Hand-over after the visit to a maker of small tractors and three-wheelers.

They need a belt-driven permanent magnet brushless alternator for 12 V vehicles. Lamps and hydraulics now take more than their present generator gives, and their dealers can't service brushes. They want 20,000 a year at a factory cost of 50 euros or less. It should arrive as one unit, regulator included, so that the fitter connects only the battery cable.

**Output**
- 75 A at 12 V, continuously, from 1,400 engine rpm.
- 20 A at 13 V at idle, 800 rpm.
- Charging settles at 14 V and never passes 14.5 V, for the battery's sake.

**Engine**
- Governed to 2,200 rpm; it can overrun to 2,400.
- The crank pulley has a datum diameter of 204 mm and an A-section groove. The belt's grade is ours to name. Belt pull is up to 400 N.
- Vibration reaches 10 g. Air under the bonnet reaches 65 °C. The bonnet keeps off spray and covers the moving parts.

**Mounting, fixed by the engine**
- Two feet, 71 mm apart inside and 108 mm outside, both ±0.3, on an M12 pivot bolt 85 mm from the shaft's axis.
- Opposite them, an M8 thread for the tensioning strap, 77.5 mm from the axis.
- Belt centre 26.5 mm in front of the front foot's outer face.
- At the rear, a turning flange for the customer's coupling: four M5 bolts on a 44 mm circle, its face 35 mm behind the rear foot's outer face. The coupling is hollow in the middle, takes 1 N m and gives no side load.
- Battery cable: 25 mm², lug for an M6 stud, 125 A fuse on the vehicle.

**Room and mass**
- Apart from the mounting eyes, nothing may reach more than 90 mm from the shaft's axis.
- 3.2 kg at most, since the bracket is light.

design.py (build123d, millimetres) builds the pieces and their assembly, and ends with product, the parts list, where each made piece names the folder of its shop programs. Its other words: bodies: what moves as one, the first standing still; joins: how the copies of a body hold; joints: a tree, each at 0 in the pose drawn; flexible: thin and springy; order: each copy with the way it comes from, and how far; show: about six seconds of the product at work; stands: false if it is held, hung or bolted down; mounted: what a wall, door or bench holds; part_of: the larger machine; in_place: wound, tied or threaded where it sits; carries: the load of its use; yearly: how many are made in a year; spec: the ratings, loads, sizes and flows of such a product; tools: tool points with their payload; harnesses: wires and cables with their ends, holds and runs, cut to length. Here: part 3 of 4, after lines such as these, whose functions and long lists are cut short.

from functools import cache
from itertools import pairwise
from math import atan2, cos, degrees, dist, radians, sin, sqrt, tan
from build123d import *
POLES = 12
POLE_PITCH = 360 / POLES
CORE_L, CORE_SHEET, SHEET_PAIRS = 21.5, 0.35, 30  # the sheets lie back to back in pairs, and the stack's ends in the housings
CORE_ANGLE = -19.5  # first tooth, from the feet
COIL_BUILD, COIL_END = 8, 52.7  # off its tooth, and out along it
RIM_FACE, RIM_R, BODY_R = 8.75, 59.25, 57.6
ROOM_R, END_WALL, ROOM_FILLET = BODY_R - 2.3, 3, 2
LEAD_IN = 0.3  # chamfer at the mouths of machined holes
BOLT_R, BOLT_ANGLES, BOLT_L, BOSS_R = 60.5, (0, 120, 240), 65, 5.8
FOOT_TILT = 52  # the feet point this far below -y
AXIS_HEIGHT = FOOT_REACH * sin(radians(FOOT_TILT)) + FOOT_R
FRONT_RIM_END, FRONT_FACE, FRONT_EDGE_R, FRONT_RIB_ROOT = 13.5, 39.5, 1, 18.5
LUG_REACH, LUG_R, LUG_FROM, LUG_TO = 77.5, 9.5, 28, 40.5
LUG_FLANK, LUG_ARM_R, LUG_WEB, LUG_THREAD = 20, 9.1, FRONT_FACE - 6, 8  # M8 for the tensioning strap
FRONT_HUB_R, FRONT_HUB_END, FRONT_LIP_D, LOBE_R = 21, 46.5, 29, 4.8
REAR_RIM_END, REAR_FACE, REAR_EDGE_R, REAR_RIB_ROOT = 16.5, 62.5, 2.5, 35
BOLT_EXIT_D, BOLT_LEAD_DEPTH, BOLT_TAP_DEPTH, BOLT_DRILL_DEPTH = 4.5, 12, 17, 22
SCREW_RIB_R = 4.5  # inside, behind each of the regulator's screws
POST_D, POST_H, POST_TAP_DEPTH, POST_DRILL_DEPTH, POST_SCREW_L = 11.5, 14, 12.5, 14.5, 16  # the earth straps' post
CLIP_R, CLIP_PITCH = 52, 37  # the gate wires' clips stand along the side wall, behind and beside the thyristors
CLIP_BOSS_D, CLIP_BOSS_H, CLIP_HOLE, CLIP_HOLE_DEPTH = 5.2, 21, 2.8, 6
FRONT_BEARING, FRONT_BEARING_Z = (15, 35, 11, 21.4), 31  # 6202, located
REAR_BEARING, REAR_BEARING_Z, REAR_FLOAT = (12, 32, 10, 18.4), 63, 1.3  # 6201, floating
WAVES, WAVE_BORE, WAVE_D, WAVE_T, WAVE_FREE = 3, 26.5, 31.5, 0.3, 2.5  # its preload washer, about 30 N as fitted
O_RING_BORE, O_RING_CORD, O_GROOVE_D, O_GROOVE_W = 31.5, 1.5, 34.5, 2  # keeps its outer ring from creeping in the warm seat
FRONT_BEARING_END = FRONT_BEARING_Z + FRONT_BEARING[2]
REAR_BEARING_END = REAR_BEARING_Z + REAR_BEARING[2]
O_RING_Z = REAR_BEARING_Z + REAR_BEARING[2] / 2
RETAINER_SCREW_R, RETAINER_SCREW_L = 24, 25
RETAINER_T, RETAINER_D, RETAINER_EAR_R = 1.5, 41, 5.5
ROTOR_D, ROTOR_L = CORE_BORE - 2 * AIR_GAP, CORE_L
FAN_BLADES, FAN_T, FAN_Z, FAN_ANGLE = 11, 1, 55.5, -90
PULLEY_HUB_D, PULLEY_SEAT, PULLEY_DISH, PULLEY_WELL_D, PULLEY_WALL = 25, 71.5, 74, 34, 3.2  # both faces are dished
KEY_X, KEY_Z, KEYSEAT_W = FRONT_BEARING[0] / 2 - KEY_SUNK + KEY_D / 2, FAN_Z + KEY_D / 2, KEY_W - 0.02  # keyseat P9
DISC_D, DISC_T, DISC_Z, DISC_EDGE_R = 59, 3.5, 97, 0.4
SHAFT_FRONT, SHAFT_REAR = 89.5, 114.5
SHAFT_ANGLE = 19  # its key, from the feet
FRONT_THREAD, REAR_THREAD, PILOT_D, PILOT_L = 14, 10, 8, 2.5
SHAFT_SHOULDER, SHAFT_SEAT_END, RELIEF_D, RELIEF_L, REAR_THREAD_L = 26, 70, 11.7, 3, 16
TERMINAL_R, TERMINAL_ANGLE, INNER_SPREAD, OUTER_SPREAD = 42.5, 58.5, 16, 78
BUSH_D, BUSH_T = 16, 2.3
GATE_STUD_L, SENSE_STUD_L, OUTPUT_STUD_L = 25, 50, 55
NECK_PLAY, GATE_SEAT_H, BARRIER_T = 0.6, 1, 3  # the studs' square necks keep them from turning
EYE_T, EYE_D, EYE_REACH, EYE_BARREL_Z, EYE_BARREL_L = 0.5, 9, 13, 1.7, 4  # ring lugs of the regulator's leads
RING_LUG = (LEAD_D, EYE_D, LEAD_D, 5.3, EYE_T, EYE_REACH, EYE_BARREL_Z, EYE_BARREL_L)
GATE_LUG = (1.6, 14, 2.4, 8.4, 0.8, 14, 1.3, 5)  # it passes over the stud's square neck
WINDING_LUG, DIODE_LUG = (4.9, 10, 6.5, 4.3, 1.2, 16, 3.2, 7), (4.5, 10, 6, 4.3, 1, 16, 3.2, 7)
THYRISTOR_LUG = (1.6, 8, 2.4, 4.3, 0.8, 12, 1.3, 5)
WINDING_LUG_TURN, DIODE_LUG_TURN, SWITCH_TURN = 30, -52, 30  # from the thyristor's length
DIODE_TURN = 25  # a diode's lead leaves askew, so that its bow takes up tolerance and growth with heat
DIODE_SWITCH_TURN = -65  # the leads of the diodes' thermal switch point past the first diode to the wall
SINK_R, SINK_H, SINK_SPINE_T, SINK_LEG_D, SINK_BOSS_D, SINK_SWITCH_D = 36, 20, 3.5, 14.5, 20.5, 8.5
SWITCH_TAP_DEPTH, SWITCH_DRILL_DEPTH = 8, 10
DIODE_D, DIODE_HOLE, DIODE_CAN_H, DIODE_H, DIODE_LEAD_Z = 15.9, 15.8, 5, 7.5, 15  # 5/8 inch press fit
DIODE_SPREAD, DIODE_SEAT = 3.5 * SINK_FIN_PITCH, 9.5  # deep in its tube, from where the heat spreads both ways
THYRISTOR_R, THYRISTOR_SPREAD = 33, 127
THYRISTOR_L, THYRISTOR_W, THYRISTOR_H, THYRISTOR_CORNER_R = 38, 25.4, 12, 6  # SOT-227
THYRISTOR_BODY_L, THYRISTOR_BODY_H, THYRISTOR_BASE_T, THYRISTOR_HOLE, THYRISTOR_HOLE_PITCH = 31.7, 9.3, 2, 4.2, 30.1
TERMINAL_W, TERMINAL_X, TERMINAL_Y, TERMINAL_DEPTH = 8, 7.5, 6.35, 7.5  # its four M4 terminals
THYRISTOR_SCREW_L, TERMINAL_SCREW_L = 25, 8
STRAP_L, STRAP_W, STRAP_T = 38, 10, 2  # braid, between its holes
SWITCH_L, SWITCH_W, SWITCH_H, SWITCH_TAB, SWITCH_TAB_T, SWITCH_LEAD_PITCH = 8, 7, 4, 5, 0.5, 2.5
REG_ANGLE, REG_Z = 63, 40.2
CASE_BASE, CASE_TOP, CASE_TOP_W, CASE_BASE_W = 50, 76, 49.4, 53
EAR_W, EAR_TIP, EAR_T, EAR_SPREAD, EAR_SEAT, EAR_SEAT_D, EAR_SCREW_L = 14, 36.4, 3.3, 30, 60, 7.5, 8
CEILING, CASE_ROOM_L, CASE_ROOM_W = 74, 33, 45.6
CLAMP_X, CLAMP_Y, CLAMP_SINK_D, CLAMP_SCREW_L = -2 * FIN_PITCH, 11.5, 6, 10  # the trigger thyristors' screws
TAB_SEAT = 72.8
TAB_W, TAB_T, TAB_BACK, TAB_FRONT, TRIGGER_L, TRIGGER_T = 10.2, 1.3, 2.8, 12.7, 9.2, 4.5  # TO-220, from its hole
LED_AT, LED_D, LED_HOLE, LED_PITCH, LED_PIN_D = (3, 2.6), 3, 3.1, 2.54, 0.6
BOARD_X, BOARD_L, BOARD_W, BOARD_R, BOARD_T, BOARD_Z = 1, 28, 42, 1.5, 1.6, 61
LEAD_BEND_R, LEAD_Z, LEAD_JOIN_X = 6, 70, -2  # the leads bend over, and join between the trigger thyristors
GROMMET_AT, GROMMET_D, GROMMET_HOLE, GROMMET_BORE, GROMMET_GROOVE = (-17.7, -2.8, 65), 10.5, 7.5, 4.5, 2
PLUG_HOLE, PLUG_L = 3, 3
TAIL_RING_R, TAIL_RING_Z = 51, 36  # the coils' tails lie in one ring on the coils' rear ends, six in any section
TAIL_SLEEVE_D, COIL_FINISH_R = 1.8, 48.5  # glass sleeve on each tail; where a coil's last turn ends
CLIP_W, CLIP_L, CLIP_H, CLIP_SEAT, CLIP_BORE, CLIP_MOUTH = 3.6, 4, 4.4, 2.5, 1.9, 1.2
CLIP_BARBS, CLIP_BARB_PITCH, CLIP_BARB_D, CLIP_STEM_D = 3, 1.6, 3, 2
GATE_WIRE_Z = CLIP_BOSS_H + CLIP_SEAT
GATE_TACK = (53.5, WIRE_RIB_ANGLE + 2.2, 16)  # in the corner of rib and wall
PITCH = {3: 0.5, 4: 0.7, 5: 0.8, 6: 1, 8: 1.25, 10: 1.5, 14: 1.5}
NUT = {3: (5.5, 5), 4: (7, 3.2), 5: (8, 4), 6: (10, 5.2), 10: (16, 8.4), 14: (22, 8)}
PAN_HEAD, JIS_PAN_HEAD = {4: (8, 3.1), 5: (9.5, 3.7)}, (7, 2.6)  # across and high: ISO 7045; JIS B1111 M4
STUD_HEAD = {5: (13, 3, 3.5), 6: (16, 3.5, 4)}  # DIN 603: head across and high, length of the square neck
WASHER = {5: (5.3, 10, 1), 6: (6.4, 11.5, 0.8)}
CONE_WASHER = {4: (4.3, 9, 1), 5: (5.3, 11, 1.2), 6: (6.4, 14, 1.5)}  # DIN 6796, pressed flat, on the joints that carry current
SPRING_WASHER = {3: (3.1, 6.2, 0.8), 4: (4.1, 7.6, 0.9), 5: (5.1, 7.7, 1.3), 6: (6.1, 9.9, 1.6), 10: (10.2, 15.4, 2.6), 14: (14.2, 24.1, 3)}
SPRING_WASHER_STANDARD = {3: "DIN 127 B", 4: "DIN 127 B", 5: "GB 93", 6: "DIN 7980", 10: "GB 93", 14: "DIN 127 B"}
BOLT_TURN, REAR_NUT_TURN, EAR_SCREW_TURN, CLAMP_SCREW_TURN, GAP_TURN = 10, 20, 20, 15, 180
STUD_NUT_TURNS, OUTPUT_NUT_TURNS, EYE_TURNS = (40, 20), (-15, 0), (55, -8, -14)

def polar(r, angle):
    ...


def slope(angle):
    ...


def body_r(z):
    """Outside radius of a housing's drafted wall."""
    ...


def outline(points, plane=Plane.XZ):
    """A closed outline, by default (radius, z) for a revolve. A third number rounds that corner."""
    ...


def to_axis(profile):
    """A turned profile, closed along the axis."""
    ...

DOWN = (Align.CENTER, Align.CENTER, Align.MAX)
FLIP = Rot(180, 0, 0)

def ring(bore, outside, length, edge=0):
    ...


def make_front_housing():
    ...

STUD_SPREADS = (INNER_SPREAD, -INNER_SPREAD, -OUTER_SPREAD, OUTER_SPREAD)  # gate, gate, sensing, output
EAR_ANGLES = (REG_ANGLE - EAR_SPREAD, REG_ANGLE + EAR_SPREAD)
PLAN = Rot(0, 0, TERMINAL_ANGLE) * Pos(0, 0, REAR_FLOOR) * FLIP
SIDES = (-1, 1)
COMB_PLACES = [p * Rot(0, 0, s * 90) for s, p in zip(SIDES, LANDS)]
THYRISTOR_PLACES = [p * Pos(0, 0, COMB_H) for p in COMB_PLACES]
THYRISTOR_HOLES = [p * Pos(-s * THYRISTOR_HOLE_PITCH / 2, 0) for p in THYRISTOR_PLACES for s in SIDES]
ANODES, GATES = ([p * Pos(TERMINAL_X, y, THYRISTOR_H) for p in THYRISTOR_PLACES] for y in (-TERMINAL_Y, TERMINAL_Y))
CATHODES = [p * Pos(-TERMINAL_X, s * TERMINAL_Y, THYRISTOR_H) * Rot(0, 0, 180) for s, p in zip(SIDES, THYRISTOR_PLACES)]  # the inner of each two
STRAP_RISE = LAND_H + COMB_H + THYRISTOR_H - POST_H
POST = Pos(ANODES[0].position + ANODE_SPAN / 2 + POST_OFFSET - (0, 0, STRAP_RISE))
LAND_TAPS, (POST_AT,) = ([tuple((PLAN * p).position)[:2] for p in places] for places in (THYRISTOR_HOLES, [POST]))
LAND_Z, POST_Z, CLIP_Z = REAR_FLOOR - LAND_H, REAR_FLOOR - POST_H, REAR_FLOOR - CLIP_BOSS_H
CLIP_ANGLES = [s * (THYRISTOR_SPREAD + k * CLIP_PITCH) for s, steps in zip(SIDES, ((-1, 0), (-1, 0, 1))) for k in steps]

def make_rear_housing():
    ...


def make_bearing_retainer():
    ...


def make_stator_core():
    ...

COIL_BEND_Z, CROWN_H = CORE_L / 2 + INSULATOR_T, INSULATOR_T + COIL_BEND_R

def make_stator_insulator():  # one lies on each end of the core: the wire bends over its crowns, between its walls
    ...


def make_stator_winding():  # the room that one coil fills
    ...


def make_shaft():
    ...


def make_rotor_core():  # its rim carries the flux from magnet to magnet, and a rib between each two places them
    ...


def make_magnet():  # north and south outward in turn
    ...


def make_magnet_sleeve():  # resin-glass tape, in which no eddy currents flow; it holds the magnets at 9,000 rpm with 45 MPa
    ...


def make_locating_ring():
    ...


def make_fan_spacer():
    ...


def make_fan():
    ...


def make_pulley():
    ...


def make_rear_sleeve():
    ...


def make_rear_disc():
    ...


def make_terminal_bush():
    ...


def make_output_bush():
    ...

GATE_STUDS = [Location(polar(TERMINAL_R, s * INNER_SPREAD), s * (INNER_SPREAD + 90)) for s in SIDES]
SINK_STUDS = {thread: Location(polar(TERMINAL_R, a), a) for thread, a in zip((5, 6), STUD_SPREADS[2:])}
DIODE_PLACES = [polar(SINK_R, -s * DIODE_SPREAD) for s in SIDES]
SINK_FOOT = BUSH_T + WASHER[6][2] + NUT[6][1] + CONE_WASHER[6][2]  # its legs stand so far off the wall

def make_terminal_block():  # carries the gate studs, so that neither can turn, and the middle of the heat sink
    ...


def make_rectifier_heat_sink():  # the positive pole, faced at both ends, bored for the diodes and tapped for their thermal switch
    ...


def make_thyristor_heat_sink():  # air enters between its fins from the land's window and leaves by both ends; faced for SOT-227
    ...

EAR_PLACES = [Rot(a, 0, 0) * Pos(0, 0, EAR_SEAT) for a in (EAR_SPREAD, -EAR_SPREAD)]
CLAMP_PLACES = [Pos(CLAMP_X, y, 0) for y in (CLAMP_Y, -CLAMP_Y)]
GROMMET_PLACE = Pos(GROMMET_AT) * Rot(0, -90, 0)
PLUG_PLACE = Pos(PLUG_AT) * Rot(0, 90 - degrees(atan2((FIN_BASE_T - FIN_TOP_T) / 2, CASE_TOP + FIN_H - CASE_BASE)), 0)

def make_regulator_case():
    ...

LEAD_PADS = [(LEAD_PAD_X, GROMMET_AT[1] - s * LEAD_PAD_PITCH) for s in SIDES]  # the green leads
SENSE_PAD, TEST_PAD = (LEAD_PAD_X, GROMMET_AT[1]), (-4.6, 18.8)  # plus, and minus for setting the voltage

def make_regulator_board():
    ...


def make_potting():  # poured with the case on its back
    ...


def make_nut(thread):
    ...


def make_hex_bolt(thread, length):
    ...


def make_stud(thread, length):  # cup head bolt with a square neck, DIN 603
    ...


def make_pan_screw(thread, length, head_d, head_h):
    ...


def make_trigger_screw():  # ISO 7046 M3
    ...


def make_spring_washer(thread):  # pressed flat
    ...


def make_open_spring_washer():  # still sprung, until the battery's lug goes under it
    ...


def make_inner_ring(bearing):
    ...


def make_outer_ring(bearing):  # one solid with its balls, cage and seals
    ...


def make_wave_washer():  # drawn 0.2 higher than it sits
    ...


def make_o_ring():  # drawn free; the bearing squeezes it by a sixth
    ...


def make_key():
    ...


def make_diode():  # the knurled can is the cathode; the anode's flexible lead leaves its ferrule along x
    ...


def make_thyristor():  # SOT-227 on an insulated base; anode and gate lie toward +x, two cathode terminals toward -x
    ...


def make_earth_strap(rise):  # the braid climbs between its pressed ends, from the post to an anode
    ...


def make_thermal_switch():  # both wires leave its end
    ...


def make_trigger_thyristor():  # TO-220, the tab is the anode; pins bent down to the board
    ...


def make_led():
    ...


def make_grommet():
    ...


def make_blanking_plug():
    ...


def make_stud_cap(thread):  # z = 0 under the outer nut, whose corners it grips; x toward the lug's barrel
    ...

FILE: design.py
def make_wire_clip():  # the wire snaps in from above and lies along y; the barbs are drawn free
    throat, barb, stem = CLIP_SEAT + CLIP_BORE / 2, CLIP_BARB_D / 2, CLIP_STEM_D / 2
    jaw = [(CLIP_MOUTH / 2, CLIP_SEAT), (CLIP_MOUTH / 2, throat), (CLIP_MOUTH / 2 + (CLIP_H - throat) * slope(30), CLIP_H)]
    barbs = [(r, -(k + step) * CLIP_BARB_PITCH) for k in range(CLIP_BARBS) for r, step in ((stem, 0.4), (barb, 0.4), (stem, 1))]
    with BuildPart() as part:
        with BuildSketch(Plane.XZ):
            RectangleRounded(CLIP_W, CLIP_H, LEAD_IN, align=(Align.CENTER, Align.MIN))
            with Locations((0, CLIP_SEAT)):
                Circle(CLIP_BORE / 2, mode=Mode.SUBTRACT)
        extrude(amount=CLIP_L / 2, both=True)
        extrude(outline([*jaw, *[(-x, z) for x, z in reversed(jaw)]]), CLIP_L, both=True, mode=Mode.SUBTRACT)
        revolve(to_axis([(stem, 0), *barbs]), Axis.Z)
    return part.part


def make_ring_lug(bore, palm, neck, hole, t, reach, height, barrel_l):
    with BuildPart() as part:
        with BuildSketch():
            Circle(palm / 2)
            Rectangle(reach - barrel_l + 0.5, neck, align=(Align.MIN, Align.CENTER))
            Circle(hole / 2, mode=Mode.SUBTRACT)
        extrude(amount=t)
        with Locations(Location((reach, 0, height), (0, 90, 0))):
            Cylinder(bore / 2 + t, barrel_l, align=DOWN)
            Cylinder(bore / 2, barrel_l, align=DOWN, mode=Mode.SUBTRACT)
    return part.part


# ---------------------------------------------------------------- places

def up(z):
    return Pos(0, 0, z)


def spin(angle):
    return Rot(0, 0, angle)


FRONT = Plane((0, 0, AXIS_HEIGHT), x_dir=(0, *polar(-1, FOOT_TILT)), z_dir=(1, 0, 0)).location
REAR = FRONT * FLIP
STATOR = FRONT * spin(CORE_ANGLE)
TEETH = [STATOR * spin(k * POLE_PITCH) for k in range(POLES)]
SHAFT = FRONT * spin(SHAFT_ANGLE)
ROTOR = STATOR * up(-ROTOR_L / 2)
BOLTS = [FRONT * Pos(*polar(BOLT_R, a), FRONT_FACE) for a in BOLT_ANGLES]
RETAINER_SCREWS = [FRONT * Pos(*polar(RETAINER_SCREW_R, a)) for a in BOLT_ANGLES]
REGULATOR = REAR * Plane((0, 0, REG_Z), x_dir=(0, 0, -1), z_dir=(*polar(1, REG_ANGLE), 0)).location
CLAMPS = [REGULATOR * p for p in CLAMP_PLACES]
UNDER_TAB = TAB_SEAT - TAB_T - SPRING_WASHER[3][2]

# Terminals: z = 0 on the rear face, x toward -y
*STUDS, OUTPUT = [REAR * Pos(*polar(TERMINAL_R, TERMINAL_ANGLE + a), REAR_FACE) * spin(FOOT_TILT) for a in STUD_SPREADS]
INSIDE = up(-END_WALL) * FLIP
STUD_LOCK = BUSH_T + WASHER[5][2]
STUD_NUTS = [*[p * up(STUD_LOCK + SPRING_WASHER[5][2]) for p in STUDS[:2]], STUDS[2] * up(STUD_LOCK)]
STUD_SEATS = [p * up(NUT[5][1]) for p in STUD_NUTS]
OUTPUT_LOCK = BUSH_T + WASHER[6][2]
OUTPUT_NUT = OUTPUT_LOCK + SPRING_WASHER[6][2]
OUTPUT_SEAT = OUTPUT_NUT + NUT[6][1]  # stud M6: the battery's lug goes between the two washers here
OUTPUT_TOP_LOCK = OUTPUT_SEAT + 2 * WASHER[6][2]
OUTPUT_TOP_NUT = OUTPUT_TOP_LOCK + 2 * SPRING_WASHER[6][2]
BARREL_IN, BARREL_OUT = up(EYE_T) * FLIP, up(0)
EYES = [p * spin(a) * side for p, a, side in zip(STUD_SEATS, EYE_TURNS, (BARREL_IN, BARREL_OUT, BARREL_IN))]


def toward(start, end):
    """A place on the rectifier's plan at start, with x toward end."""
    return Pos(start) * spin(degrees(atan2(end.Y - start.Y, end.X - start.X)))


RECTIFIER = REAR * PLAN
SINK_BACK = up(SINK_FOOT + SINK_H) * FLIP
SINK = RECTIFIER * SINK_BACK
SINK_LEGS = {thread: SINK * p * up(SINK_H) for thread, p in SINK_STUDS.items()}
DIODE_LUGS = [RECTIFIER * p * spin(s * DIODE_LUG_TURN) for s, p in zip(SIDES, CATHODES)]
WINDING_LUGS = [RECTIFIER * p * up(DIODE_LUG[4]) * spin(s * WINDING_LUG_TURN) for s, p in zip(SIDES, CATHODES)]
THYRISTOR_LUGS = [RECTIFIER * p for p in GATES]
DIODES = [RECTIFIER * toward((SINK_BACK * Pos(*p, DIODE_SEAT)).position, cathode.position) * spin(s * DIODE_TURN)
          for s, p, cathode in zip(SIDES, DIODE_PLACES, CATHODES)]
CLIPS = [RECTIFIER * spin(a) * Pos(CLIP_R, 0, CLIP_BOSS_H) for a in CLIP_ANGLES]
GATE_LUGS = [RECTIFIER * p * up(BUSH_T + GATE_SEAT_H + GATE_LUG[4]) * FLIP for p in GATE_STUDS]
SWITCH = RECTIFIER * THYRISTOR_HOLES[0] * up(THYRISTOR_BASE_T) * spin(SWITCH_TURN)  # on the base of the thyristor that is farther from the foot
DIODE_SWITCH = SINK * Pos(SINK_R, 0) * FLIP * spin(DIODE_SWITCH_TURN)
STRAPS = [RECTIFIER * toward(POST.position, anode.position) * up(k * STRAP_T) for k, anode in enumerate(ANODES)]
# Where the conical washers lie
THYRISTOR_SEATS = [SWITCH * up(SWITCH_TAB_T), *[RECTIFIER * p * up(THYRISTOR_BASE_T) for p in THYRISTOR_HOLES[1:]]]
TERMINAL_SEATS = [*[RECTIFIER * p * up(STRAP_T) for p in ANODES], *[p * up(THYRISTOR_LUG[4]) for p in THYRISTOR_LUGS],
                  DIODE_SWITCH * up(SWITCH_TAB_T), *[p * up(WINDING_LUG[4]) for p in WINDING_LUGS]]
POST_SEAT = RECTIFIER * POST * up(2 * STRAP_T)

if __name__ == "__main__":
    insulator, coil, magnet = make_stator_insulator(), make_stator_winding(), make_magnet()
    bush, output_bush, gate_stud = make_terminal_bush(), make_output_bush(), make_stud(5, GATE_STUD_L)
    diode, thyristor, comb = make_diode(), make_thyristor(), make_thyristor_heat_sink()
    ring_lug, gate_lug, clip = make_ring_lug(*RING_LUG), make_ring_lug(*GATE_LUG), make_wire_clip()
    winding_lug, diode_lug, switch_lug = (make_ring_lug(*size) for size in (WINDING_LUG, DIODE_LUG, THYRISTOR_LUG))
    trigger, trigger_screw = make_trigger_thyristor(), make_trigger_screw()
    stud_cap = make_stud_cap(5)
    through_bolt = make_hex_bolt(5, BOLT_L)
    retainer_screw, ear_screw = make_pan_screw(4, RETAINER_SCREW_L, *PAN_HEAD[4]), make_pan_screw(4, EAR_SCREW_L, *JIS_PAN_HEAD)
    thyristor_screw, terminal_screw = (make_pan_screw(4, length, *PAN_HEAD[4]) for length in (THYRISTOR_SCREW_L, TERMINAL_SCREW_L))
    nut = {d: make_nut(d) for d in NUT}
    washer = {d: ring(*WASHER[d]) for d in WASHER}
    cone = {d: ring(*CONE_WASHER[d]) for d in CONE_WASHER}
    lock = {d: make_spring_washer(d) for d in SPRING_WASHER}
    assembly = Compound(children=[
        REAR * make_rear_housing(),  # Rear housing-1
        FRONT * make_front_housing(),  # Front housing-1
        STATOR * make_stator_core(),  # Stator core-1
        *[STATOR * end * up(CORE_L / 2) * insulator for end in (up(0), FLIP)],  # Stator insulator
        *[p * coil for p in TEETH],  # Stator winding
        *[p * washer[5] for p in BOLTS],  # Washer M5
        *[p * up(WASHER[5][2]) * lock[5] for p in BOLTS],  # Lock washer M5
        *[p * up(WASHER[5][2] + SPRING_WASHER[5][2]) * spin(BOLT_TURN) * through_bolt for p in BOLTS],  # Through bolt
        FRONT * up(FRONT_BEARING_Z) * make_outer_ring(FRONT_BEARING),  # Front bearing outer ring-1
        FRONT * up(FRONT_BEARING_Z) * make_inner_ring(FRONT_BEARING),  # Front bearing inner ring-1
        REAR * up(REAR_BEARING_Z) * make_outer_ring(REAR_BEARING),  # Rear bearing outer ring-1
        REAR * up(REAR_BEARING_Z) * make_inner_ring(REAR_BEARING),  # Rear bearing inner ring-1
        REAR * up(REAR_BEARING_END + REAR_FLOAT) * FLIP * make_wave_washer(),  # Wave washer-1
        REAR * up(O_RING_Z) * make_o_ring(),  # O-ring-1
        FRONT * up(FRONT_BEARING_Z - RETAINER_T) * make_bearing_retainer(),  # Bearing retainer-1
        *[p * up(FRONT_BEARING_Z - RETAINER_T) * FLIP * retainer_screw for p in RETAINER_SCREWS],  # Retainer screw
        *[p * up(FRONT_HUB_END) * lock[4] for p in RETAINER_SCREWS],  # Lock washer M4
        *[p * up(FRONT_HUB_END + SPRING_WASHER[4][2]) * nut[4] for p in RETAINER_SCREWS],  # Nut M4
        SHAFT * make_shaft(),  # Shaft-1
        ROTOR * make_rotor_core(),  # Rotor core-1
        *[ROTOR * spin(k * POLE_PITCH) * magnet for k in range(POLES)],  # Magnet
        ROTOR * make_magnet_sleeve(),  # Magnet sleeve-1
        FRONT * up(SHAFT_SHOULDER) * make_locating_ring(),  # Locating ring-1
        FRONT * up(FRONT_BEARING_END) * make_fan_spacer(),  # Fan spacer-1
        FRONT * up(FAN_Z) * spin(FAN_ANGLE) * make_fan(),  # Fan-1
        SHAFT * Pos(KEY_X, 0, KEY_Z) * make_key(),  # Woodruff key-1
        SHAFT * make_pulley(),  # Pulley-1
        FRONT * up(PULLEY_SEAT) * lock[14],  # Lock washer M14-1
        FRONT * up(PULLEY_SEAT + SPRING_WASHER[14][2]) * nut[14],  # Pulley nut-1
        REAR * up(REAR_BEARING_END) * make_rear_sleeve(),  # Rear sleeve-1
        SHAFT * up(-DISC_Z - DISC_T) * make_rear_disc(),  # Rear disc-1
        REAR * up(DISC_Z + DISC_T) * spin(GAP_TURN) * lock[10],  # Lock washer M10-1
        REAR * up(DISC_Z + DISC_T + SPRING_WASHER[10][2]) * spin(REAR_NUT_TURN) * nut[10],  # Rear nut-1
        *[p * bush for p in (*STUDS, STUDS[2] * INSIDE)],  # Terminal bush
        *[OUTPUT * side * output_bush for side in (up(0), INSIDE)],  # Output bush
        RECTIFIER * make_terminal_block(),  # Terminal block-1
        SINK * make_rectifier_heat_sink(),  # Rectifier heat sink-1
        *[p * diode for p in DIODES],  # Diode
        *[p * gate_lug for p in GATE_LUGS],  # Gate lug
        *[p * FLIP * gate_stud for p in GATE_LUGS],  # Gate stud
        SINK * SINK_STUDS[5] * FLIP * make_stud(5, SENSE_STUD_L),  # Sense stud-1
        *[p * up(BUSH_T) * washer[5] for p in STUDS],  # Washer M5
        *[p * up(STUD_LOCK) * spin(GAP_TURN) * lock[5] for p in STUDS[:2]],  # Lock washer M5
        *[p * spin(STUD_NUT_TURNS[0]) * nut[5] for p in STUD_NUTS],  # Nut M5
        *[p * ring_lug for p in EYES],  # Ring lug
        *[p * up(EYE_T) * spin(GAP_TURN) * lock[5] for p in STUD_SEATS],  # Lock washer M5
        *[p * up(EYE_T + SPRING_WASHER[5][2]) * spin(STUD_NUT_TURNS[1]) * nut[5] for p in STUD_SEATS],  # Nut M5
        SINK * SINK_STUDS[6] * FLIP * make_stud(6, OUTPUT_STUD_L),  # Output stud-1
        *[OUTPUT * up(z) * washer[6] for z in (BUSH_T, OUTPUT_SEAT, OUTPUT_SEAT + WASHER[6][2])],  # Washer M6
        OUTPUT * up(OUTPUT_LOCK) * spin(GAP_TURN) * lock[6],  # Lock washer M6-1
        OUTPUT * up(OUTPUT_TOP_LOCK) * spin(GAP_TURN) * make_open_spring_washer(),  # Open lock washer M6-1
        *[OUTPUT * up(z) * spin(a) * nut[6] for z, a in zip((OUTPUT_NUT, OUTPUT_TOP_NUT), OUTPUT_NUT_TURNS)],  # Nut M6
        *[p * up(EYE_T + SPRING_WASHER[5][2]) * spin(a) * stud_cap for p, a in zip(STUD_SEATS, EYE_TURNS)],  # Stud cap
        OUTPUT * up(OUTPUT_TOP_NUT) * spin(TERMINAL_ANGLE + OUTER_SPREAD - FOOT_TILT) * make_stud_cap(6),  # Output cap-1
        *[p * cone[5] for p in (SINK_LEGS[5], POST_SEAT)],  # Conical washer M5
        SINK_LEGS[5] * up(CONE_WASHER[5][2]) * nut[5],  # Nut M5-7
        STUDS[2] * INSIDE * up(STUD_LOCK) * lock[5],  # Lock washer M5-9
        STUDS[2] * INSIDE * up(BUSH_T) * washer[5],  # Washer M5-7
        SINK_LEGS[6] * cone[6],  # Conical washer M6-1
        SINK_LEGS[6] * up(CONE_WASHER[6][2]) * nut[6],  # Nut M6-3
        OUTPUT * INSIDE * up(BUSH_T) * washer[6],  # Washer M6-4
        *[RECTIFIER * p * comb for p in COMB_PLACES],  # Thyristor heat sink
        *[RECTIFIER * p * thyristor for p in THYRISTOR_PLACES],  # Thyristor
        *[p * cone[4] for p in (*THYRISTOR_SEATS, *TERMINAL_SEATS)],  # Conical washer M4
        *[p * up(CONE_WASHER[4][2]) * thyristor_screw for p in THYRISTOR_SEATS],  # Thyristor screw
        *[p * up(CONE_WASHER[4][2]) * terminal_screw for p in TERMINAL_SEATS],  # Terminal screw
        STRAPS[0] * make_earth_strap(STRAP_RISE),  # Earth strap-1
        STRAPS[1] * make_earth_strap(STRAP_RISE - STRAP_T),  # Upper earth strap-1
        POST_SEAT * up(CONE_WASHER[5][2]) * make_pan_screw(5, POST_SCREW_L, *PAN_HEAD[5]),  # Post screw-1
        *[p * winding_lug for p in WINDING_LUGS],  # Winding lug
        *[p * diode_lug for p in DIODE_LUGS],  # Diode lug
        *[p * switch_lug for p in THYRISTOR_LUGS],  # Thyristor lug
        SWITCH * make_thermal_switch(),  # Thermal switch-1
        DIODE_SWITCH * make_thermal_switch(),  # Diode thermal switch-1
        *[p * clip for p in CLIPS],  # Wire clip
        REGULATOR * make_regulator_case(),  # Regulator case-1
        *[REGULATOR * p * spin(EAR_SCREW_TURN) * ear_screw for p in EAR_PLACES],  # Regulator screw
        *[p * up(TAB_SEAT) * trigger for p in CLAMPS],  # Trigger thyristor
        *[p * up(CASE_TOP) * spin(CLAMP_SCREW_TURN) * trigger_screw for p in CLAMPS],  # Trigger screw
        *[p * up(UNDER_TAB) * lock[3] for p in CLAMPS],  # Lock washer M3
        *[p * up(UNDER_TAB - NUT[3][1]) * nut[3] for p in CLAMPS],  # Nut M3
        REGULATOR * Pos(*LED_AT, CEILING) * make_led(),  # LED-1
        REGULATOR * up(BOARD_Z) * make_regulator_board(),  # Regulator board-1
        REGULATOR * GROMMET_PLACE * make_grommet(),  # Grommet-1
        REGULATOR * PLUG_PLACE * make_blanking_plug(),  # Blanking plug-1
        REGULATOR * make_potting(),  # Potting-1
    ])


# ---------------------------------------------------------------- product

def copies(name, last, first=1):
    return [f"{name}-{k}" for k in range(first, last + 1)]


def point(place, *xyz):
    return [round(v, 2) for v in (place * Pos(*xyz)).position]


def way(place, *xyz):
    return [round(v, 5) for v in ((place * Pos(*xyz)).position - place.position).normalized()]


def made(name, material, finish, **more):
    return {name: {"folder": name.lower().replace(" ", "_"), "material": material, "finish": finish, **more}}


def thread(male, d, start, end):
    return {"male": male, "d": d, "pitch": PITCH[d], "from": list(start), "to": list(end)}


def stud(d, length):
    return {"bought": f"cup head square neck bolt DIN 603 M{d}x{length}, class 8.8, fully threaded", "material": "steel", "finish": ZINC,
            "threads": [thread(True, d, (0, 0, -STUD_HEAD[d][2] - 2 * PITCH[d]), (0, 0, -length))]}


def other_nut(kind, d, finish):
    return {"bought": f"hexagon {kind}", "material": "steel", "finish": finish, "threads": [thread(False, d, (0, 0, 0), (0, 0, NUT[d][1]))]}


def put(names, side, travel):
    return {"put": [names] if isinstance(names, str) else names, "from": side, "travel": travel}


CAST, YELLOW_ZINC, ZINC, GREEN = "cast aluminium", "#c9b25a zinc", "zinc steel", "#0b6b68 plastic"
FORE, AFT = [1, 0, 0], [-1, 0, 0]
OUTWARD, INWARD = way(REGULATOR, 0, 0, 1), way(REGULATOR, 0, 0, -1)
AXIS = up(AXIS_HEIGHT)


def inside(r, angle, z):
    return point(RECTIFIER, *polar(r, angle), z)


def along_wall(r, angle, z):
    return {"at": inside(r, angle, z), "along": way(RECTIFIER * spin(angle), 0, 1, 0)}


def lug_end(on, copy, screw, place, lug, **more):
    *_, reach, height, _ = lug
    return {"on": on, "drawn": copy, "by": f"ring M{screw}", "at": point(place, reach, 0, height), "out": way(place, 1, 0, 0), **more}


def dressed(start, length, points, end, **more):
    return {"via": [start, length, *points, end], "dressed": True, **more}


# The coils' own wire, 1.1 in enamel, sleeved in the colour of the lug that it goes to
TAIL_WIRES, TAIL_AMPS = {"AC1": "0.95 mm2 enamel in glass sleeve yellow", "AC2": "0.95 mm2 enamel in glass sleeve blue"}, 7.5
FIRST_COIL, AC1_STOP = 2, POLES // 2  # the ring starts and ends at the second lug, behind this coil; the first lug lies half way round
TAIL_L, TAIL_RING_L = 13, 26.6  # from a coil to the next post; from post to post
# Where tails and ring turn in to a lug: length, and the way by radius, angle and height
TO_LUGS = {
    ("AC2 a", "post 3"): (22.5, [(47, 96, 35.6), (50, 104, 36)]),
    ("post 7", "AC1"): (33, [(50, -115, 36), (50, -104, 36), (47, -96, 35.6)]),
    ("AC1", "post 9"): (29, [(46.5, -91, 35.7), (50, -83, 36), (50.5, -75, 36)]),
    ("post 2", "AC2 b"): (15, [(46.5, 92, 35.7)]),
    ("start 3", "AC2 a"): (15.5, [(48, 92, 36.2)]),
    ("start 8", "AC1"): (21, [(50.5, -100, 37), (46, -94.5, 36)]),
    ("finish 9", "AC1"): (15, []),
}


def stator_harness():
    """All coils are wound alike, so neighbours send opposite tails to each lug. Each tail follows its own half of the ring"""
    coils = [(FIRST_COIL + k) % POLES for k in range(POLES)]
    stops = ["AC2 a", *["AC1" if k == AC1_STOP else f"post {coil + 1}" for k, coil in enumerate(coils, 1)], "AC2 b"]
    crest = -CORE_L / 2 - CROWN_H - COIL_BUILD - TAIL_SLEEVE_D / 2
    post_x, post_y = polar(TAIL_RING_R, POLE_PITCH / 2)
    ends = {name: lug_end(f"Thyristor-{n}", f"Winding lug-{n}", 4, WINDING_LUGS[n - 1], WINDING_LUG, mm2=14, after=f"Winding lug-{n}")
            for name, n in (("AC1", 1), ("AC2 a", 2), ("AC2 b", 2))}
    holds, wires, spans = {}, [], {pair: (TAIL_RING_L, []) for pair in pairwise(stops)}
    for k, coil in enumerate(coils):
        angle = TERMINAL_ANGLE + CORE_ANGLE + coil * POLE_PITCH
        if stops[k + 1] not in ends:  # glass tape, which the varnish sets hard
            holds[stops[k + 1]] = {"by": "tape", "on": "Stator insulator-2", **along_wall(TAIL_RING_R, angle + POLE_PITCH / 2, TAIL_RING_Z)}
        for end, r, net in zip(("start", "finish"), (COIL_END, COIL_FINISH_R), ("AC1", "AC2") if coil % 2 else ("AC2", "AC1")):
            onward = (net == "AC1") == (k < AC1_STOP)
            tail, side, lug = f"{end} {coil + 1}", SIDES[onward], net if net == "AC1" else stops[-1 if onward else 0]
            ends[tail] = {"on": f"Stator winding-{coil + 1}", "by": "lead", "at": point(TEETH[coil], r, side * TAIL_SLEEVE_D / 2, crest),
                          "out": way(TEETH[coil], post_x - r, side * post_y, 0)}
            spans[tail, stops[k + onward]] = (TAIL_L, [((r + TAIL_RING_R) / 2, angle + side * POLE_PITCH / 4, TAIL_RING_Z + TAIL_SLEEVE_D / 2)])
            wires.append([net, f"{tail}.1", f"{lug}.1", TAIL_WIRES[net], TAIL_AMPS])
    runs = [dressed(start, length, [inside(*p) for p in points], end) for (start, end), (length, points) in (spans | TO_LUGS).items()]
    return {"name": "Stator tails", "after": f"Stator winding-{POLES}", "ends": ends, "holds": holds, "runs": runs, "wires": wires}


DIODE_WIRE, DIODE_AMPS, DIODE_LEAD_L = "10 mm2 silicone red", 64, 20.5  # rms of every other half wave


def diode_harness(n):
    """The diode comes with its lead and lug"""
    diode = DIODES[n - 1] * Pos(DIODE_LUG[-1] / 2, 0, DIODE_LEAD_Z)
    return {"name": f"Diode lead {n}", "after": f"Diode lug-{n}",
            "ends": {"anode": {"on": f"Diode-{n}", "by": "lead", "at": point(diode, 0, 0, 0), "out": way(diode, 1, 0, 0)},
                     "lug": lug_end(f"Thyristor-{n}", f"Diode lug-{n}", 4, DIODE_LUGS[n - 1], DIODE_LUG, mm2=10)},
            "runs": [["anode", DIODE_LEAD_L, "lug"]],
            "wires": [[f"AC{n}", "anode.1", "lug.1", DIODE_WIRE, DIODE_AMPS]]}


GATE_WIRE, CONTROL_AMPS = "0.5 mm2 PTFE white", 0.2
# Each gate wire's runs: from, length, the way by radius, angle and height, to. All lie in a glass sleeve, as they pass live, hot metal.
GATE_RUNS = {
    1: [("stud", 25, [(48.5, -44.5, 3.5), (52, -50, 8)], "tack"),
        ("tack", 43, [(53.3, -47, 24), (53.3, -38, 28.3), (53, -29, 30.3), (50.3, -21.5, 32)], "diode switch"),
        ("diode switch", 69, [(49.5, -26, 32), (52, -38, 31), (52.4, -55, 29), (52.4, -72, 25)], "clip 1"),
        ("clip 1", 17, [], "splice"),
        ("splice", 17, [], "clip 2"),
        ("clip 2", 38.5, [(53, -153.5, 29), (53.7, -160, 25.5), (50.2, -162.2, 23)], "thyristor switch"),
        ("thyristor switch", 22, [(50.2, -162.2, 23), (52.7, -163, 27.6), (50.2, -161, 32.3)], "gate")],
    2: [("stud", 56, [(48.7, 45.5, 3.2), (51.5, 56, 5), (52.4, 66, 10), (52.4, 78, 20)], "clip 3"),
        ("clip 3", 33.5, [], "clip 4"),
        ("clip 4", 33.5, [], "clip 5"),
        ("clip 5", 29, [(48.5, 173, 26), (41, 175, 30)], "gate")],
}

def gate_harness(n):
    """From a gate stud along the wall to its thyristor. The first is made of the leads of both thermal switches, in series"""
    ends = {"stud": lug_end(f"Gate stud-{n}", f"Gate lug-{n}", 8, GATE_LUGS[n - 1], GATE_LUG, after=f"Gate stud-{n}"),
            "gate": lug_end(f"Thyristor-{n}", f"Thyristor lug-{n}", 4, THYRISTOR_LUGS[n - 1], THYRISTOR_LUG, after=f"Thyristor lug-{n}")}
    holds = {f"clip {k}": {"by": f"Wire clip-{k}", **along_wall(CLIP_R, angle, GATE_WIRE_Z)}
             for k, angle in enumerate(CLIP_ANGLES, 1) if angle * SIDES[n - 1] > 0}
    links = [("LEAD2", "stud.1", "gate.1")]
    if n == 1:
        switches = (("diode switch", "Diode thermal switch-1", DIODE_SWITCH), ("thyristor switch", "Thermal switch-1", SWITCH))
        for side, (name, copy, place) in zip(SIDES, switches):
            ends[name] = {"on": copy, "by": "lead", "at": point(place, SWITCH_TAB + SWITCH_L, 0, SWITCH_H / 2), "out": way(place, 1, 0, 0),
                          "row": way(place, 0, side, 0), "pitch": SWITCH_LEAD_PITCH, "after": copy}
        # a crimped butt splice under PVDF shrink tube
        ends["splice"] = {"by": "splice", **along_wall(CLIP_R, CLIP_PITCH / 2 - THYRISTOR_SPREAD, GATE_WIRE_Z)}
        holds["tack"] = {"by": "glue", "on": "Rear housing-1", "at": inside(*GATE_TACK), "along": FORE}  # silicone
        links = [("LEAD1", "stud.1", "diode switch.1"), ("TRIP", "diode switch.2", "splice.1"), ("TRIP", "splice.1", "thyristor switch.1"),
                 ("FIRE1", "thyristor switch.2", "gate.1")]
    return {"name": f"Gate wire {n}", "after": "@terminals", "ends": ends, "holds": holds,
            "runs": [dressed(start, length, [inside(*p) for p in points], end, cover="white sleeve") for start, length, points, end in GATE_RUNS[n]],
            "wires": [[*link, GATE_WIRE, CONTROL_AMPS] for link in links]}


GREEN_LEAD, RED_LEAD, LEAD_BUNDLE_L = "0.75 mm2 silicone green", "0.5 mm2 silicone red", 16.8
# The regulator's leads: net, hole in the board, wire, length to where they join, stud, length from the grommet; the way, from the shaft's axis
REGULATOR_LEADS = [
    ("LEAD1", "J2", GREEN_LEAD, 18.5, "Gate stud-1", 40.5,
     [(-66.8, -64.4, 10), (-65.7, -63, 23), (-68, -59, 29.3), (-70, -52, 31.2)]),
    ("LEAD2", "J3", GREEN_LEAD, 18.5, "Gate stud-2", 49.5,
     [(-68.5, -64.5, 11.5), (-72.5, -65, 13), (-76.5, -65.5, 12.5), (-79.5, -66, 9.5), (-80, -66, 5.5), (-78.5, -65, -2), (-74.5, -61, -8)]),
    ("B+", "J1", RED_LEAD, 17.5, "Sense stud-1", 75.5,
     [(-66.8, -63, 5), (-68, -61, -2), (-68.5, -58, -9.5), (-67.7, -52, -20), (-67.3, -47, -28), (-67.5, -40.5, -37), (-68, -34.5, -42.5)]),
]


def lead_bend(pad):
    """A lead rises from its hole and bends over toward the place where the three join"""
    centre = REGULATOR * toward(Vector(pad), Vector(LEAD_JOIN_X, GROMMET_AT[1])) * Pos(LEAD_BEND_R, 0, LEAD_Z - LEAD_BEND_R)
    return [point(centre * Rot(0, angle, 0), -LEAD_BEND_R / cos(radians(22.5)), 0, 0) for angle in (22.5, 67.5)]


def regulator_harness():
    """Soldered to the bare board, threaded through the grommet as the board goes in, and potted; the lugs are crimped on last."""
    ends, runs, wires, pads = {}, [["join", LEAD_BUNDLE_L, "grommet"]], [], [*LEAD_PADS, SENSE_PAD]
    for k, (net, ref, wire, inner_l, on, outer_l, points) in enumerate(REGULATOR_LEADS, 1):
        ends[ref] = {"board": "Regulator board-1", "ref": ref}
        ends[f"lug {k}"] = lug_end(on, f"Ring lug-{k}", 5, EYES[k - 1], RING_LUG, after=f"Ring lug-{k}", fitted_in_place=True)
        runs.append(dressed(ref, inner_l, lead_bend(pads[k - 1]), "join"))
        runs.append(dressed("grommet", outer_l, [point(AXIS, *p) for p in points], f"lug {k}"))
        wires.append([net, f"{ref}.1", f"lug {k}.1", wire, CONTROL_AMPS])
    holds = {"join": {"at": point(REGULATOR, LEAD_JOIN_X, GROMMET_AT[1], LEAD_Z), "along": AFT},
             "grommet": {"by": "Grommet-1", "at": point(REGULATOR, *GROMMET_AT), "along": AFT, "after": "@board"}}
    return {"name": "Regulator leads", "after": "Regulator board-1", "ends": ends, "holds": holds, "runs": runs, "wires": wires}


def thermal_switch(opens):
    return {"bought": f"bimetal thermal switch 2.5 A, opens at {opens} C and resets itself, insulated, with M4 eyelet and PTFE leads of 0.5 mm2",
            "material": "brass", "finish": "nickel", "grams": 2}


product = {
    "name": "Permanent magnet alternator 12 V 1 kW",
    "yearly": 20000,
    "pieces": {
        **made("Rear housing", "aluminium A380", CAST, threads=[
            *[thread(False, 5, (*polar(BOLT_R, a), RIM_FACE), (*polar(BOLT_R, a), RIM_FACE + BOLT_TAP_DEPTH)) for a in BOLT_ANGLES],
            *[thread(False, 4, (*polar(body_r(REG_Z), a), REG_Z), (*polar(ROOM_R - SCREW_RIB_R, a), REG_Z)) for a in EAR_ANGLES],
            *[thread(False, 4, (*p, LAND_Z), (*p, REAR_FACE)) for p in LAND_TAPS],
            thread(False, 5, (*POST_AT, POST_Z), (*POST_AT, POST_Z + POST_TAP_DEPTH))]),
        **made("Front housing", "aluminium A380", CAST, threads=[thread(False, LUG_THREAD, (-LUG_REACH, 0, LUG_TO), (-LUG_REACH, 0, LUG_FROM))]),
        **made("Bearing retainer", "steel DC01", ZINC),
        **made("Stator core", "electrical steel M270-35A", "black paint"),
        **made("Stator winding", "copper winding", "copper"),
        **made("Stator insulator", "PPS-GF40", "#e9e2cf plastic"),
        **made("Shaft", "steel C45", "blackened steel", threads=[
            thread(True, FRONT_THREAD, (0, 0, SHAFT_FRONT), (0, 0, SHAFT_SEAT_END + RELIEF_L)),
            thread(True, REAR_THREAD, (0, 0, PILOT_L - SHAFT_REAR), (0, 0, REAR_THREAD_L - SHAFT_REAR))]),
        **made("Rotor core", "electrical steel M270-35A", "black paint"),
        **made("Magnet", "magnet NdFeB", "nickel"),  # grade 42SH, for 150 C
        **made("Magnet sleeve", "insulation winding", "#d9cf9c plastic"),  # glass banding tape, class H
        **made("Locating ring", "free-cutting steel 11SMnPb30", "blackened steel"),
        **made("Fan spacer", "free-cutting steel 11SMnPb30", "blackened steel"),
        **made("Fan", "steel DC01", YELLOW_ZINC),
        **made("Pulley", "cast iron", "black paint"),
        **made("Rear sleeve", "free-cutting steel 11SMnPb30", YELLOW_ZINC),
        **made("Rear disc", "mild steel S235", YELLOW_ZINC),
        **made("Terminal bush", "BMC", GREEN),
        **made("Output bush", "BMC", GREEN),
        **made("Terminal block", "BMC", GREEN),
        **made("Rectifier heat sink", "aluminium A380", CAST, threads=[thread(False, 4, (SINK_R, 0, 0), (SINK_R, 0, SWITCH_TAP_DEPTH))]),
        **made("Thyristor heat sink", "aluminium 6063-T6", "aluminium"),
        **made("Regulator case", "aluminium A380", CAST),
        **made("Regulator board", "FR4", "green plastic"),
        **made("Potting", "cast polyurethane", "grey plastic"),
        # alternator grade: clearance C3, polyurea grease and acrylic rubber seals on both sides, all for 150 C;
        # each is bought whole, 45 g and 37 g, and listed as two rings
        "Front bearing outer ring": {"bought": "BEARING 6202", "grams": 32},
        "Front bearing inner ring": {"bought": "BEARING 6202", "grams": 13},
        "Rear bearing outer ring": {"bought": "BEARING 6201", "grams": 27},
        "Rear bearing inner ring": {"bought": "BEARING 6201", "grams": 10},
        "Wave washer": {"bought": f"bearing preload wave washer {WAVE_BORE} x {WAVE_D} x {WAVE_T}, free height {WAVE_FREE}",
                        "material": "spring steel", "finish": "blackened steel", "flexible": True},
        "O-ring": {"bought": f"ORING {O_RING_BORE}x{O_RING_CORD}", "material": "rubber FKM"},
        "Through bolt": {"bought": f"ISO4017 M5x{BOLT_L}", "finish": YELLOW_ZINC},
        "Gate stud": stud(5, GATE_STUD_L),
        "Sense stud": stud(5, SENSE_STUD_L),
        "Output stud": stud(6, OUTPUT_STUD_L),
        "Retainer screw": {"bought": f"ISO7045 M4x{RETAINER_SCREW_L}", "finish": ZINC},
        "Thyristor screw": {"bought": f"ISO7045 M4x{THYRISTOR_SCREW_L}", "finish": ZINC},
        "Terminal screw": {"bought": f"ISO7045 M4x{TERMINAL_SCREW_L}", "finish": ZINC},
        "Post screw": {"bought": f"ISO7045 M5x{POST_SCREW_L}", "finish": ZINC},
        "Regulator screw": {"bought": f"pan head screw JIS B1111 M4x{EAR_SCREW_L} with locking patch", "material": "steel", "finish": ZINC,
                            "threads": [thread(True, 4, (0, 0, 0), (0, 0, -EAR_SCREW_L))]},
        "Trigger screw": {"bought": f"countersunk cross-head screw ISO 7046 M3x{CLAMP_SCREW_L}", "material": "steel", "finish": YELLOW_ZINC,
                          "threads": [thread(True, 3, (0, 0, -1.5), (0, 0, -CLAMP_SCREW_L))]},
        "Nut M3": other_nut("spacer nut M3 x 5", 3, ZINC),  # it stands over the trigger thyristor's body, where a socket can hold it
        "Nut M4": {"bought": "ISO4032 M4", "finish": YELLOW_ZINC},
        "Nut M5": other_nut("nut DIN 934 M5", 5, YELLOW_ZINC),
        "Nut M6": {"bought": "ISO4032 M6", "finish": ZINC},
        "Rear nut": {"bought": "ISO4032 M10", "finish": ZINC},  # 15 N m
        "Pulley nut": other_nut("nut DIN 936 M14x1.5", FRONT_THREAD, ZINC),  # 40 N m
        "Washer M5": {"bought": "ISO7089 M5", "finish": YELLOW_ZINC},
        "Washer M6": {"bought": "small washer JIS B1256 M6, 6.4 x 11.5 x 0.8", "material": "steel", "finish": ZINC},
        **{f"Lock washer M{d}": {"bought": f"split lock washer {standard} M{d}", "material": "spring steel", "finish": YELLOW_ZINC}
           for d, standard in SPRING_WASHER_STANDARD.items()},
        **{f"Conical washer M{d}": {"bought": f"conical spring washer DIN 6796 M{d}", "material": "spring steel", "finish": ZINC} for d in CONE_WASHER},
        "Open lock washer M6": {"bought": "split lock washer DIN 7980 M6, unloaded", "material": "spring steel", "finish": YELLOW_ZINC},
        "Woodruff key": {"bought": "Woodruff key DIN 6888 4x5", "material": "steel C45", "finish": "steel"},
        "Diode": {"bought": "press-fit rectifier diode 80 A 200 V 200 C, 5/8 inch, cathode on the can, flexible silicone lead 10 mm2",
                  "material": "copper", "finish": "nickel", "grams": 12},
        "Thyristor": {"bought": "thyristor module 150 A mean 600 V 150 C SOT-227, insulated base, two main cathode terminals",
                      "material": "copper", "finish": "black plastic", "grams": 30,
                      "threads": [thread(False, 4, (i * TERMINAL_X, j * TERMINAL_Y, THYRISTOR_H),
                                         (i * TERMINAL_X, j * TERMINAL_Y, THYRISTOR_H - TERMINAL_DEPTH)) for i in SIDES for j in SIDES]},
        "Thermal switch": thermal_switch(125),
        "Diode thermal switch": thermal_switch(140),
        "Trigger thyristor": {"bought": "thyristor 12 A rms 500 V TO-220, anode on the tab", "material": "copper", "finish": "black plastic", "grams": 2},
        "LED": {"bought": "red LED 3 mm 2 V 20 mA, long leads", "material": "epoxy", "finish": "#f0281e plastic", "grams": 0.2},
        "Grommet": {"bought": f"silicone grommet {GROMMET_BORE} x {GROMMET_HOLE} x {GROMMET_GROOVE}", "material": "silicone", "finish": "#aab0ba rubber"},
        "Blanking plug": {"bought": f"silicone blanking plug for a hole of {PLUG_HOLE}", "material": "silicone", "finish": "#b4afb0 rubber"},
        "Stud cap": {"bought": "silicone terminal cap for an M5 nut, notched for a ring lug", "material": "silicone",
                     "finish": "#2b2d30 rubber", "flexible": True},
        "Output cap": {"bought": "silicone terminal cap for an M6 nut, with a hood for the lug of a 25 mm2 cable", "material": "silicone",
                       "finish": "#b3262b rubber", "flexible": True},
        "Wire clip": {"bought": f"push-in wire clip for 2 mm, barbed stem for a hole of {CLIP_HOLE}, for 150 C", "material": "ETFE",
                      "finish": "#3a78c2 plastic", "flexible": True},
        "Ring lug": {"bought": "open-barrel crimp ring terminal 0.5 to 1 mm2 M5 with insulation grip, barrel under PVDF shrink tube", "material": "copper", "finish": "tin"},
        "Winding lug": {"bought": "hot-crimp ring terminal 14 mm2 M4 for a bunch of enamelled wires", "material": "copper", "finish": "tin"},
        "Diode lug": {"bought": "crimp ring terminal 10 mm2 M4", "material": "copper", "finish": "tin"},
        "Thyristor lug": {"bought": "crimp ring terminal 0.5 to 1 mm2 M4", "material": "copper", "finish": "tin"},
        "Gate lug": {"bought": "crimp ring terminal 0.5 to 1 mm2 M8", "material": "copper", "finish": "tin"},
        **{name: {"bought": f"tinned copper braid 16 mm2 with pressed ends, holes {STRAP_L} apart", "material": "copper", "finish": "tin"}
           for name in ("Earth strap", "Upper earth strap")},
    },
    "bodies": {
        "frame": ["Rear housing-1", "Front housing-1"],
        "rotor": ["Shaft-1", "Rotor core-1", *copies("Magnet", POLES), "Magnet sleeve-1", "Front bearing inner ring-1",
                  "Rear bearing inner ring-1", "Locating ring-1", "Fan spacer-1", "Fan-1", "Woodruff key-1", "Pulley-1", "Lock washer M14-1",
                  "Pulley nut-1", "Rear sleeve-1", "Rear disc-1", "Lock washer M10-1", "Rear nut-1"],
    },
    "joins": [
        ["Rotor core-1", "Shaft-1", "press"], ["Woodruff key-1", "Shaft-1", "press"],
        *[[m, other, "glue"] for m in copies("Magnet", POLES) for other in ("Rotor core-1", "Magnet sleeve-1")],
        ["Front bearing inner ring-1", "Shaft-1", "press"], ["Rear bearing inner ring-1", "Shaft-1", "press"],
        *[[c, "Stator core-1", "glue"] for c in copies("Stator insulator", 2)],
        *[[c, end, "glue"] for c in copies("Stator winding", POLES) for end in copies("Stator insulator", 2)],
        *[[d, "Rectifier heat sink-1", "press"] for d in copies("Diode", 2)],
        *[[c, "Regulator board-1", "solder"] for c in (*copies("Trigger thyristor", 2), "LED-1")],
        *[["Potting-1", c, "glue"] for c in ("Regulator case-1", "Regulator board-1")],
        ["Blanking plug-1", "Regulator case-1", "press"],
        *[[cap, n, "press"] for cap, n in zip(copies("Stud cap", 3), copies("Nut M5", 6, 4))], ["Output cap-1", "Nut M6-2", "press"],
        *[[c, "Rear housing-1", "press"] for c in copies("Wire clip", len(CLIPS))],
    ],
    "joints": [{"name": "rotor", "type": "hinge", "on": "frame", "moves": "rotor", "at": [0, 0, AXIS_HEIGHT], "axis": AFT}],  # clockwise, seen on the pulley
    # There is no drive on the machine: the engine's belt turns it.
    # Supplies: the coils, single phase, up to 42 V rms on open circuit and 750 Hz, 90 A rms; the vehicle's battery, 12 V, at the M6 stud.
    # AC1, AC2: from each coil a tail of 7.5 A to each winding lug, on a thyristor's inner cathode terminal; from there 64 A rms
    #   through a diode's own lead of 10 mm2.
    # B+: 12 to 14 V, 83 A, from the diodes' cans through their heat sink to the M6 stud, for the vehicle's lead of 25 mm2;
    #   from the sense stud 0.2 A at most through the red lead to J1 and the board's fuse. Parked, the board draws 0.6 mA.
    # Minus: engine, feet, rear housing, earth post, and 64 A rms through a braid of 16 mm2 to each thyristor's anode.
    #   The board takes it through its case's two screws and the tabs of the trigger thyristors. All these faces are bare.
    # LEAD1, LEAD2: 0.2 A at most, from J2 and J3 through the green leads, the inner studs and the white wires to the thyristors' gates.
    #   The first passes the diodes' thermal switch (as TRIP) and the thyristors' (as FIRE1).
    # The LED and the trigger thyristors are soldered into the board by their own legs. No wire crosses a joint.
    # Heat: at 83 A and 4,500 rpm the thyristors' junctions stand about 57 K over the air, the diodes' 102 K and the rear bearing's seat 28 K.
    # The rectifier carries that in air up to 75 C, and 60 A in air of 90 C.
    # Protection: the winding limits the current. Should the air fail, a thermal switch on a thyristor's base or one on the diodes' heat sink
    # stops both thyristors before any junction passes its limit. The battery's lead needs the vehicle's 125 A fuse.
    "harnesses": [stator_harness(), diode_harness(1), diode_harness(2), gate_harness(1), gate_harness(2), regulator_harness()],
    "order": [
        {"put": ["Rear housing-1"]},
        put("O-ring-1", FORE, 80),  # greased
        put(copies("Wire clip", len(CLIPS)), FORE, 60),
        put(copies("Thyristor heat sink", 2), FORE, 60),  # with a film of heat paste on both sides, not drawn
        {"group": "terminals", "steps": [
            {"put": ["Terminal block-1"]},
            put(copies("Gate lug", 2), FORE, 20),  # crimped on the gate wires
            put(copies("Gate stud", 2), FORE, 45)]},
        # the gate wires are snapped into their clips while a finger still reaches these; their free ends and switches wait over the rim
        put("@terminals", FORE, 90),
        put(copies("Thyristor", 2), FORE, 60),
        put("Thermal switch-1", FORE, 30),
        put(copies("Conical washer M4", 4), FORE, 60),
        put(copies("Thyristor screw", 4), FORE, 60),
        put("Earth strap-1", FORE, 60),  # the post's face is sealed with contact grease, not drawn
        put("Upper earth strap-1", FORE, 60),
        put([*copies("Conical washer M4", 6, 5), "Conical washer M5-2"], FORE, 60),
        put([*copies("Terminal screw", 2), "Post screw-1"], FORE, 60),
        put(copies("Thyristor lug", 2), FORE, 20),  # the second gate wire swings in over the earth post, which is tight by now
        put(copies("Conical washer M4", 8, 7), FORE, 60),
        put(copies("Terminal screw", 4, 3), FORE, 60),
        {"group": "rectifier", "steps": [
            {"put": ["Rectifier heat sink-1"]},
            put([*copies("Diode", 2), "Sense stud-1", "Output stud-1"], FORE, 60),  # the press's nest sets the way of the diodes' leads
            put(["Conical washer M5-1", "Conical washer M6-1"], AFT, 40),
            put(["Nut M5-7", "Nut M6-3"], AFT, 40),  # these clamp the studs to the heat sink, metal to metal
            put(["Lock washer M5-9", "Washer M6-4"], AFT, 35),
            put("Washer M5-7", AFT, 35),
            put(["Terminal bush-4", "Output bush-2"], AFT, 35)]},
        put(["@rectifier", *copies("Diode lug", 2)], FORE, 90),  # the lugs, on the diodes' leads, land on the cathodes
        put([*copies("Terminal bush", 3), "Output bush-1"], AFT, 30),
        put([*copies("Washer M5", 6, 4), "Washer M6-1"], AFT, 25),
        put([*copies("Lock washer M5", 5, 4), "Lock washer M6-1"], AFT, 25),
        put([*copies("Nut M5", 3), "Nut M6-1"], AFT, 25),
        put("Diode thermal switch-1", FORE, 25),
        put("Conical washer M4-9", FORE, 60),
        put("Terminal screw-5", FORE, 60),
        {"group": "stator", "steps": [
            {"put": ["Stator core-1"]},
            put("Stator insulator-1", FORE, 15),
            put("Stator insulator-2", AFT, 15),
            {"put": copies("Stator winding", POLES), "in_place": "wound"}]},
        put(["@stator", *copies("Winding lug", 2)], FORE, 60),  # each lug is hot-crimped on twelve tails and set in a jig before the varnish
        put(copies("Conical washer M4", 11, 10), FORE, 80),
        put(copies("Terminal screw", 7, 6), FORE, 90),  # through the stator's bore
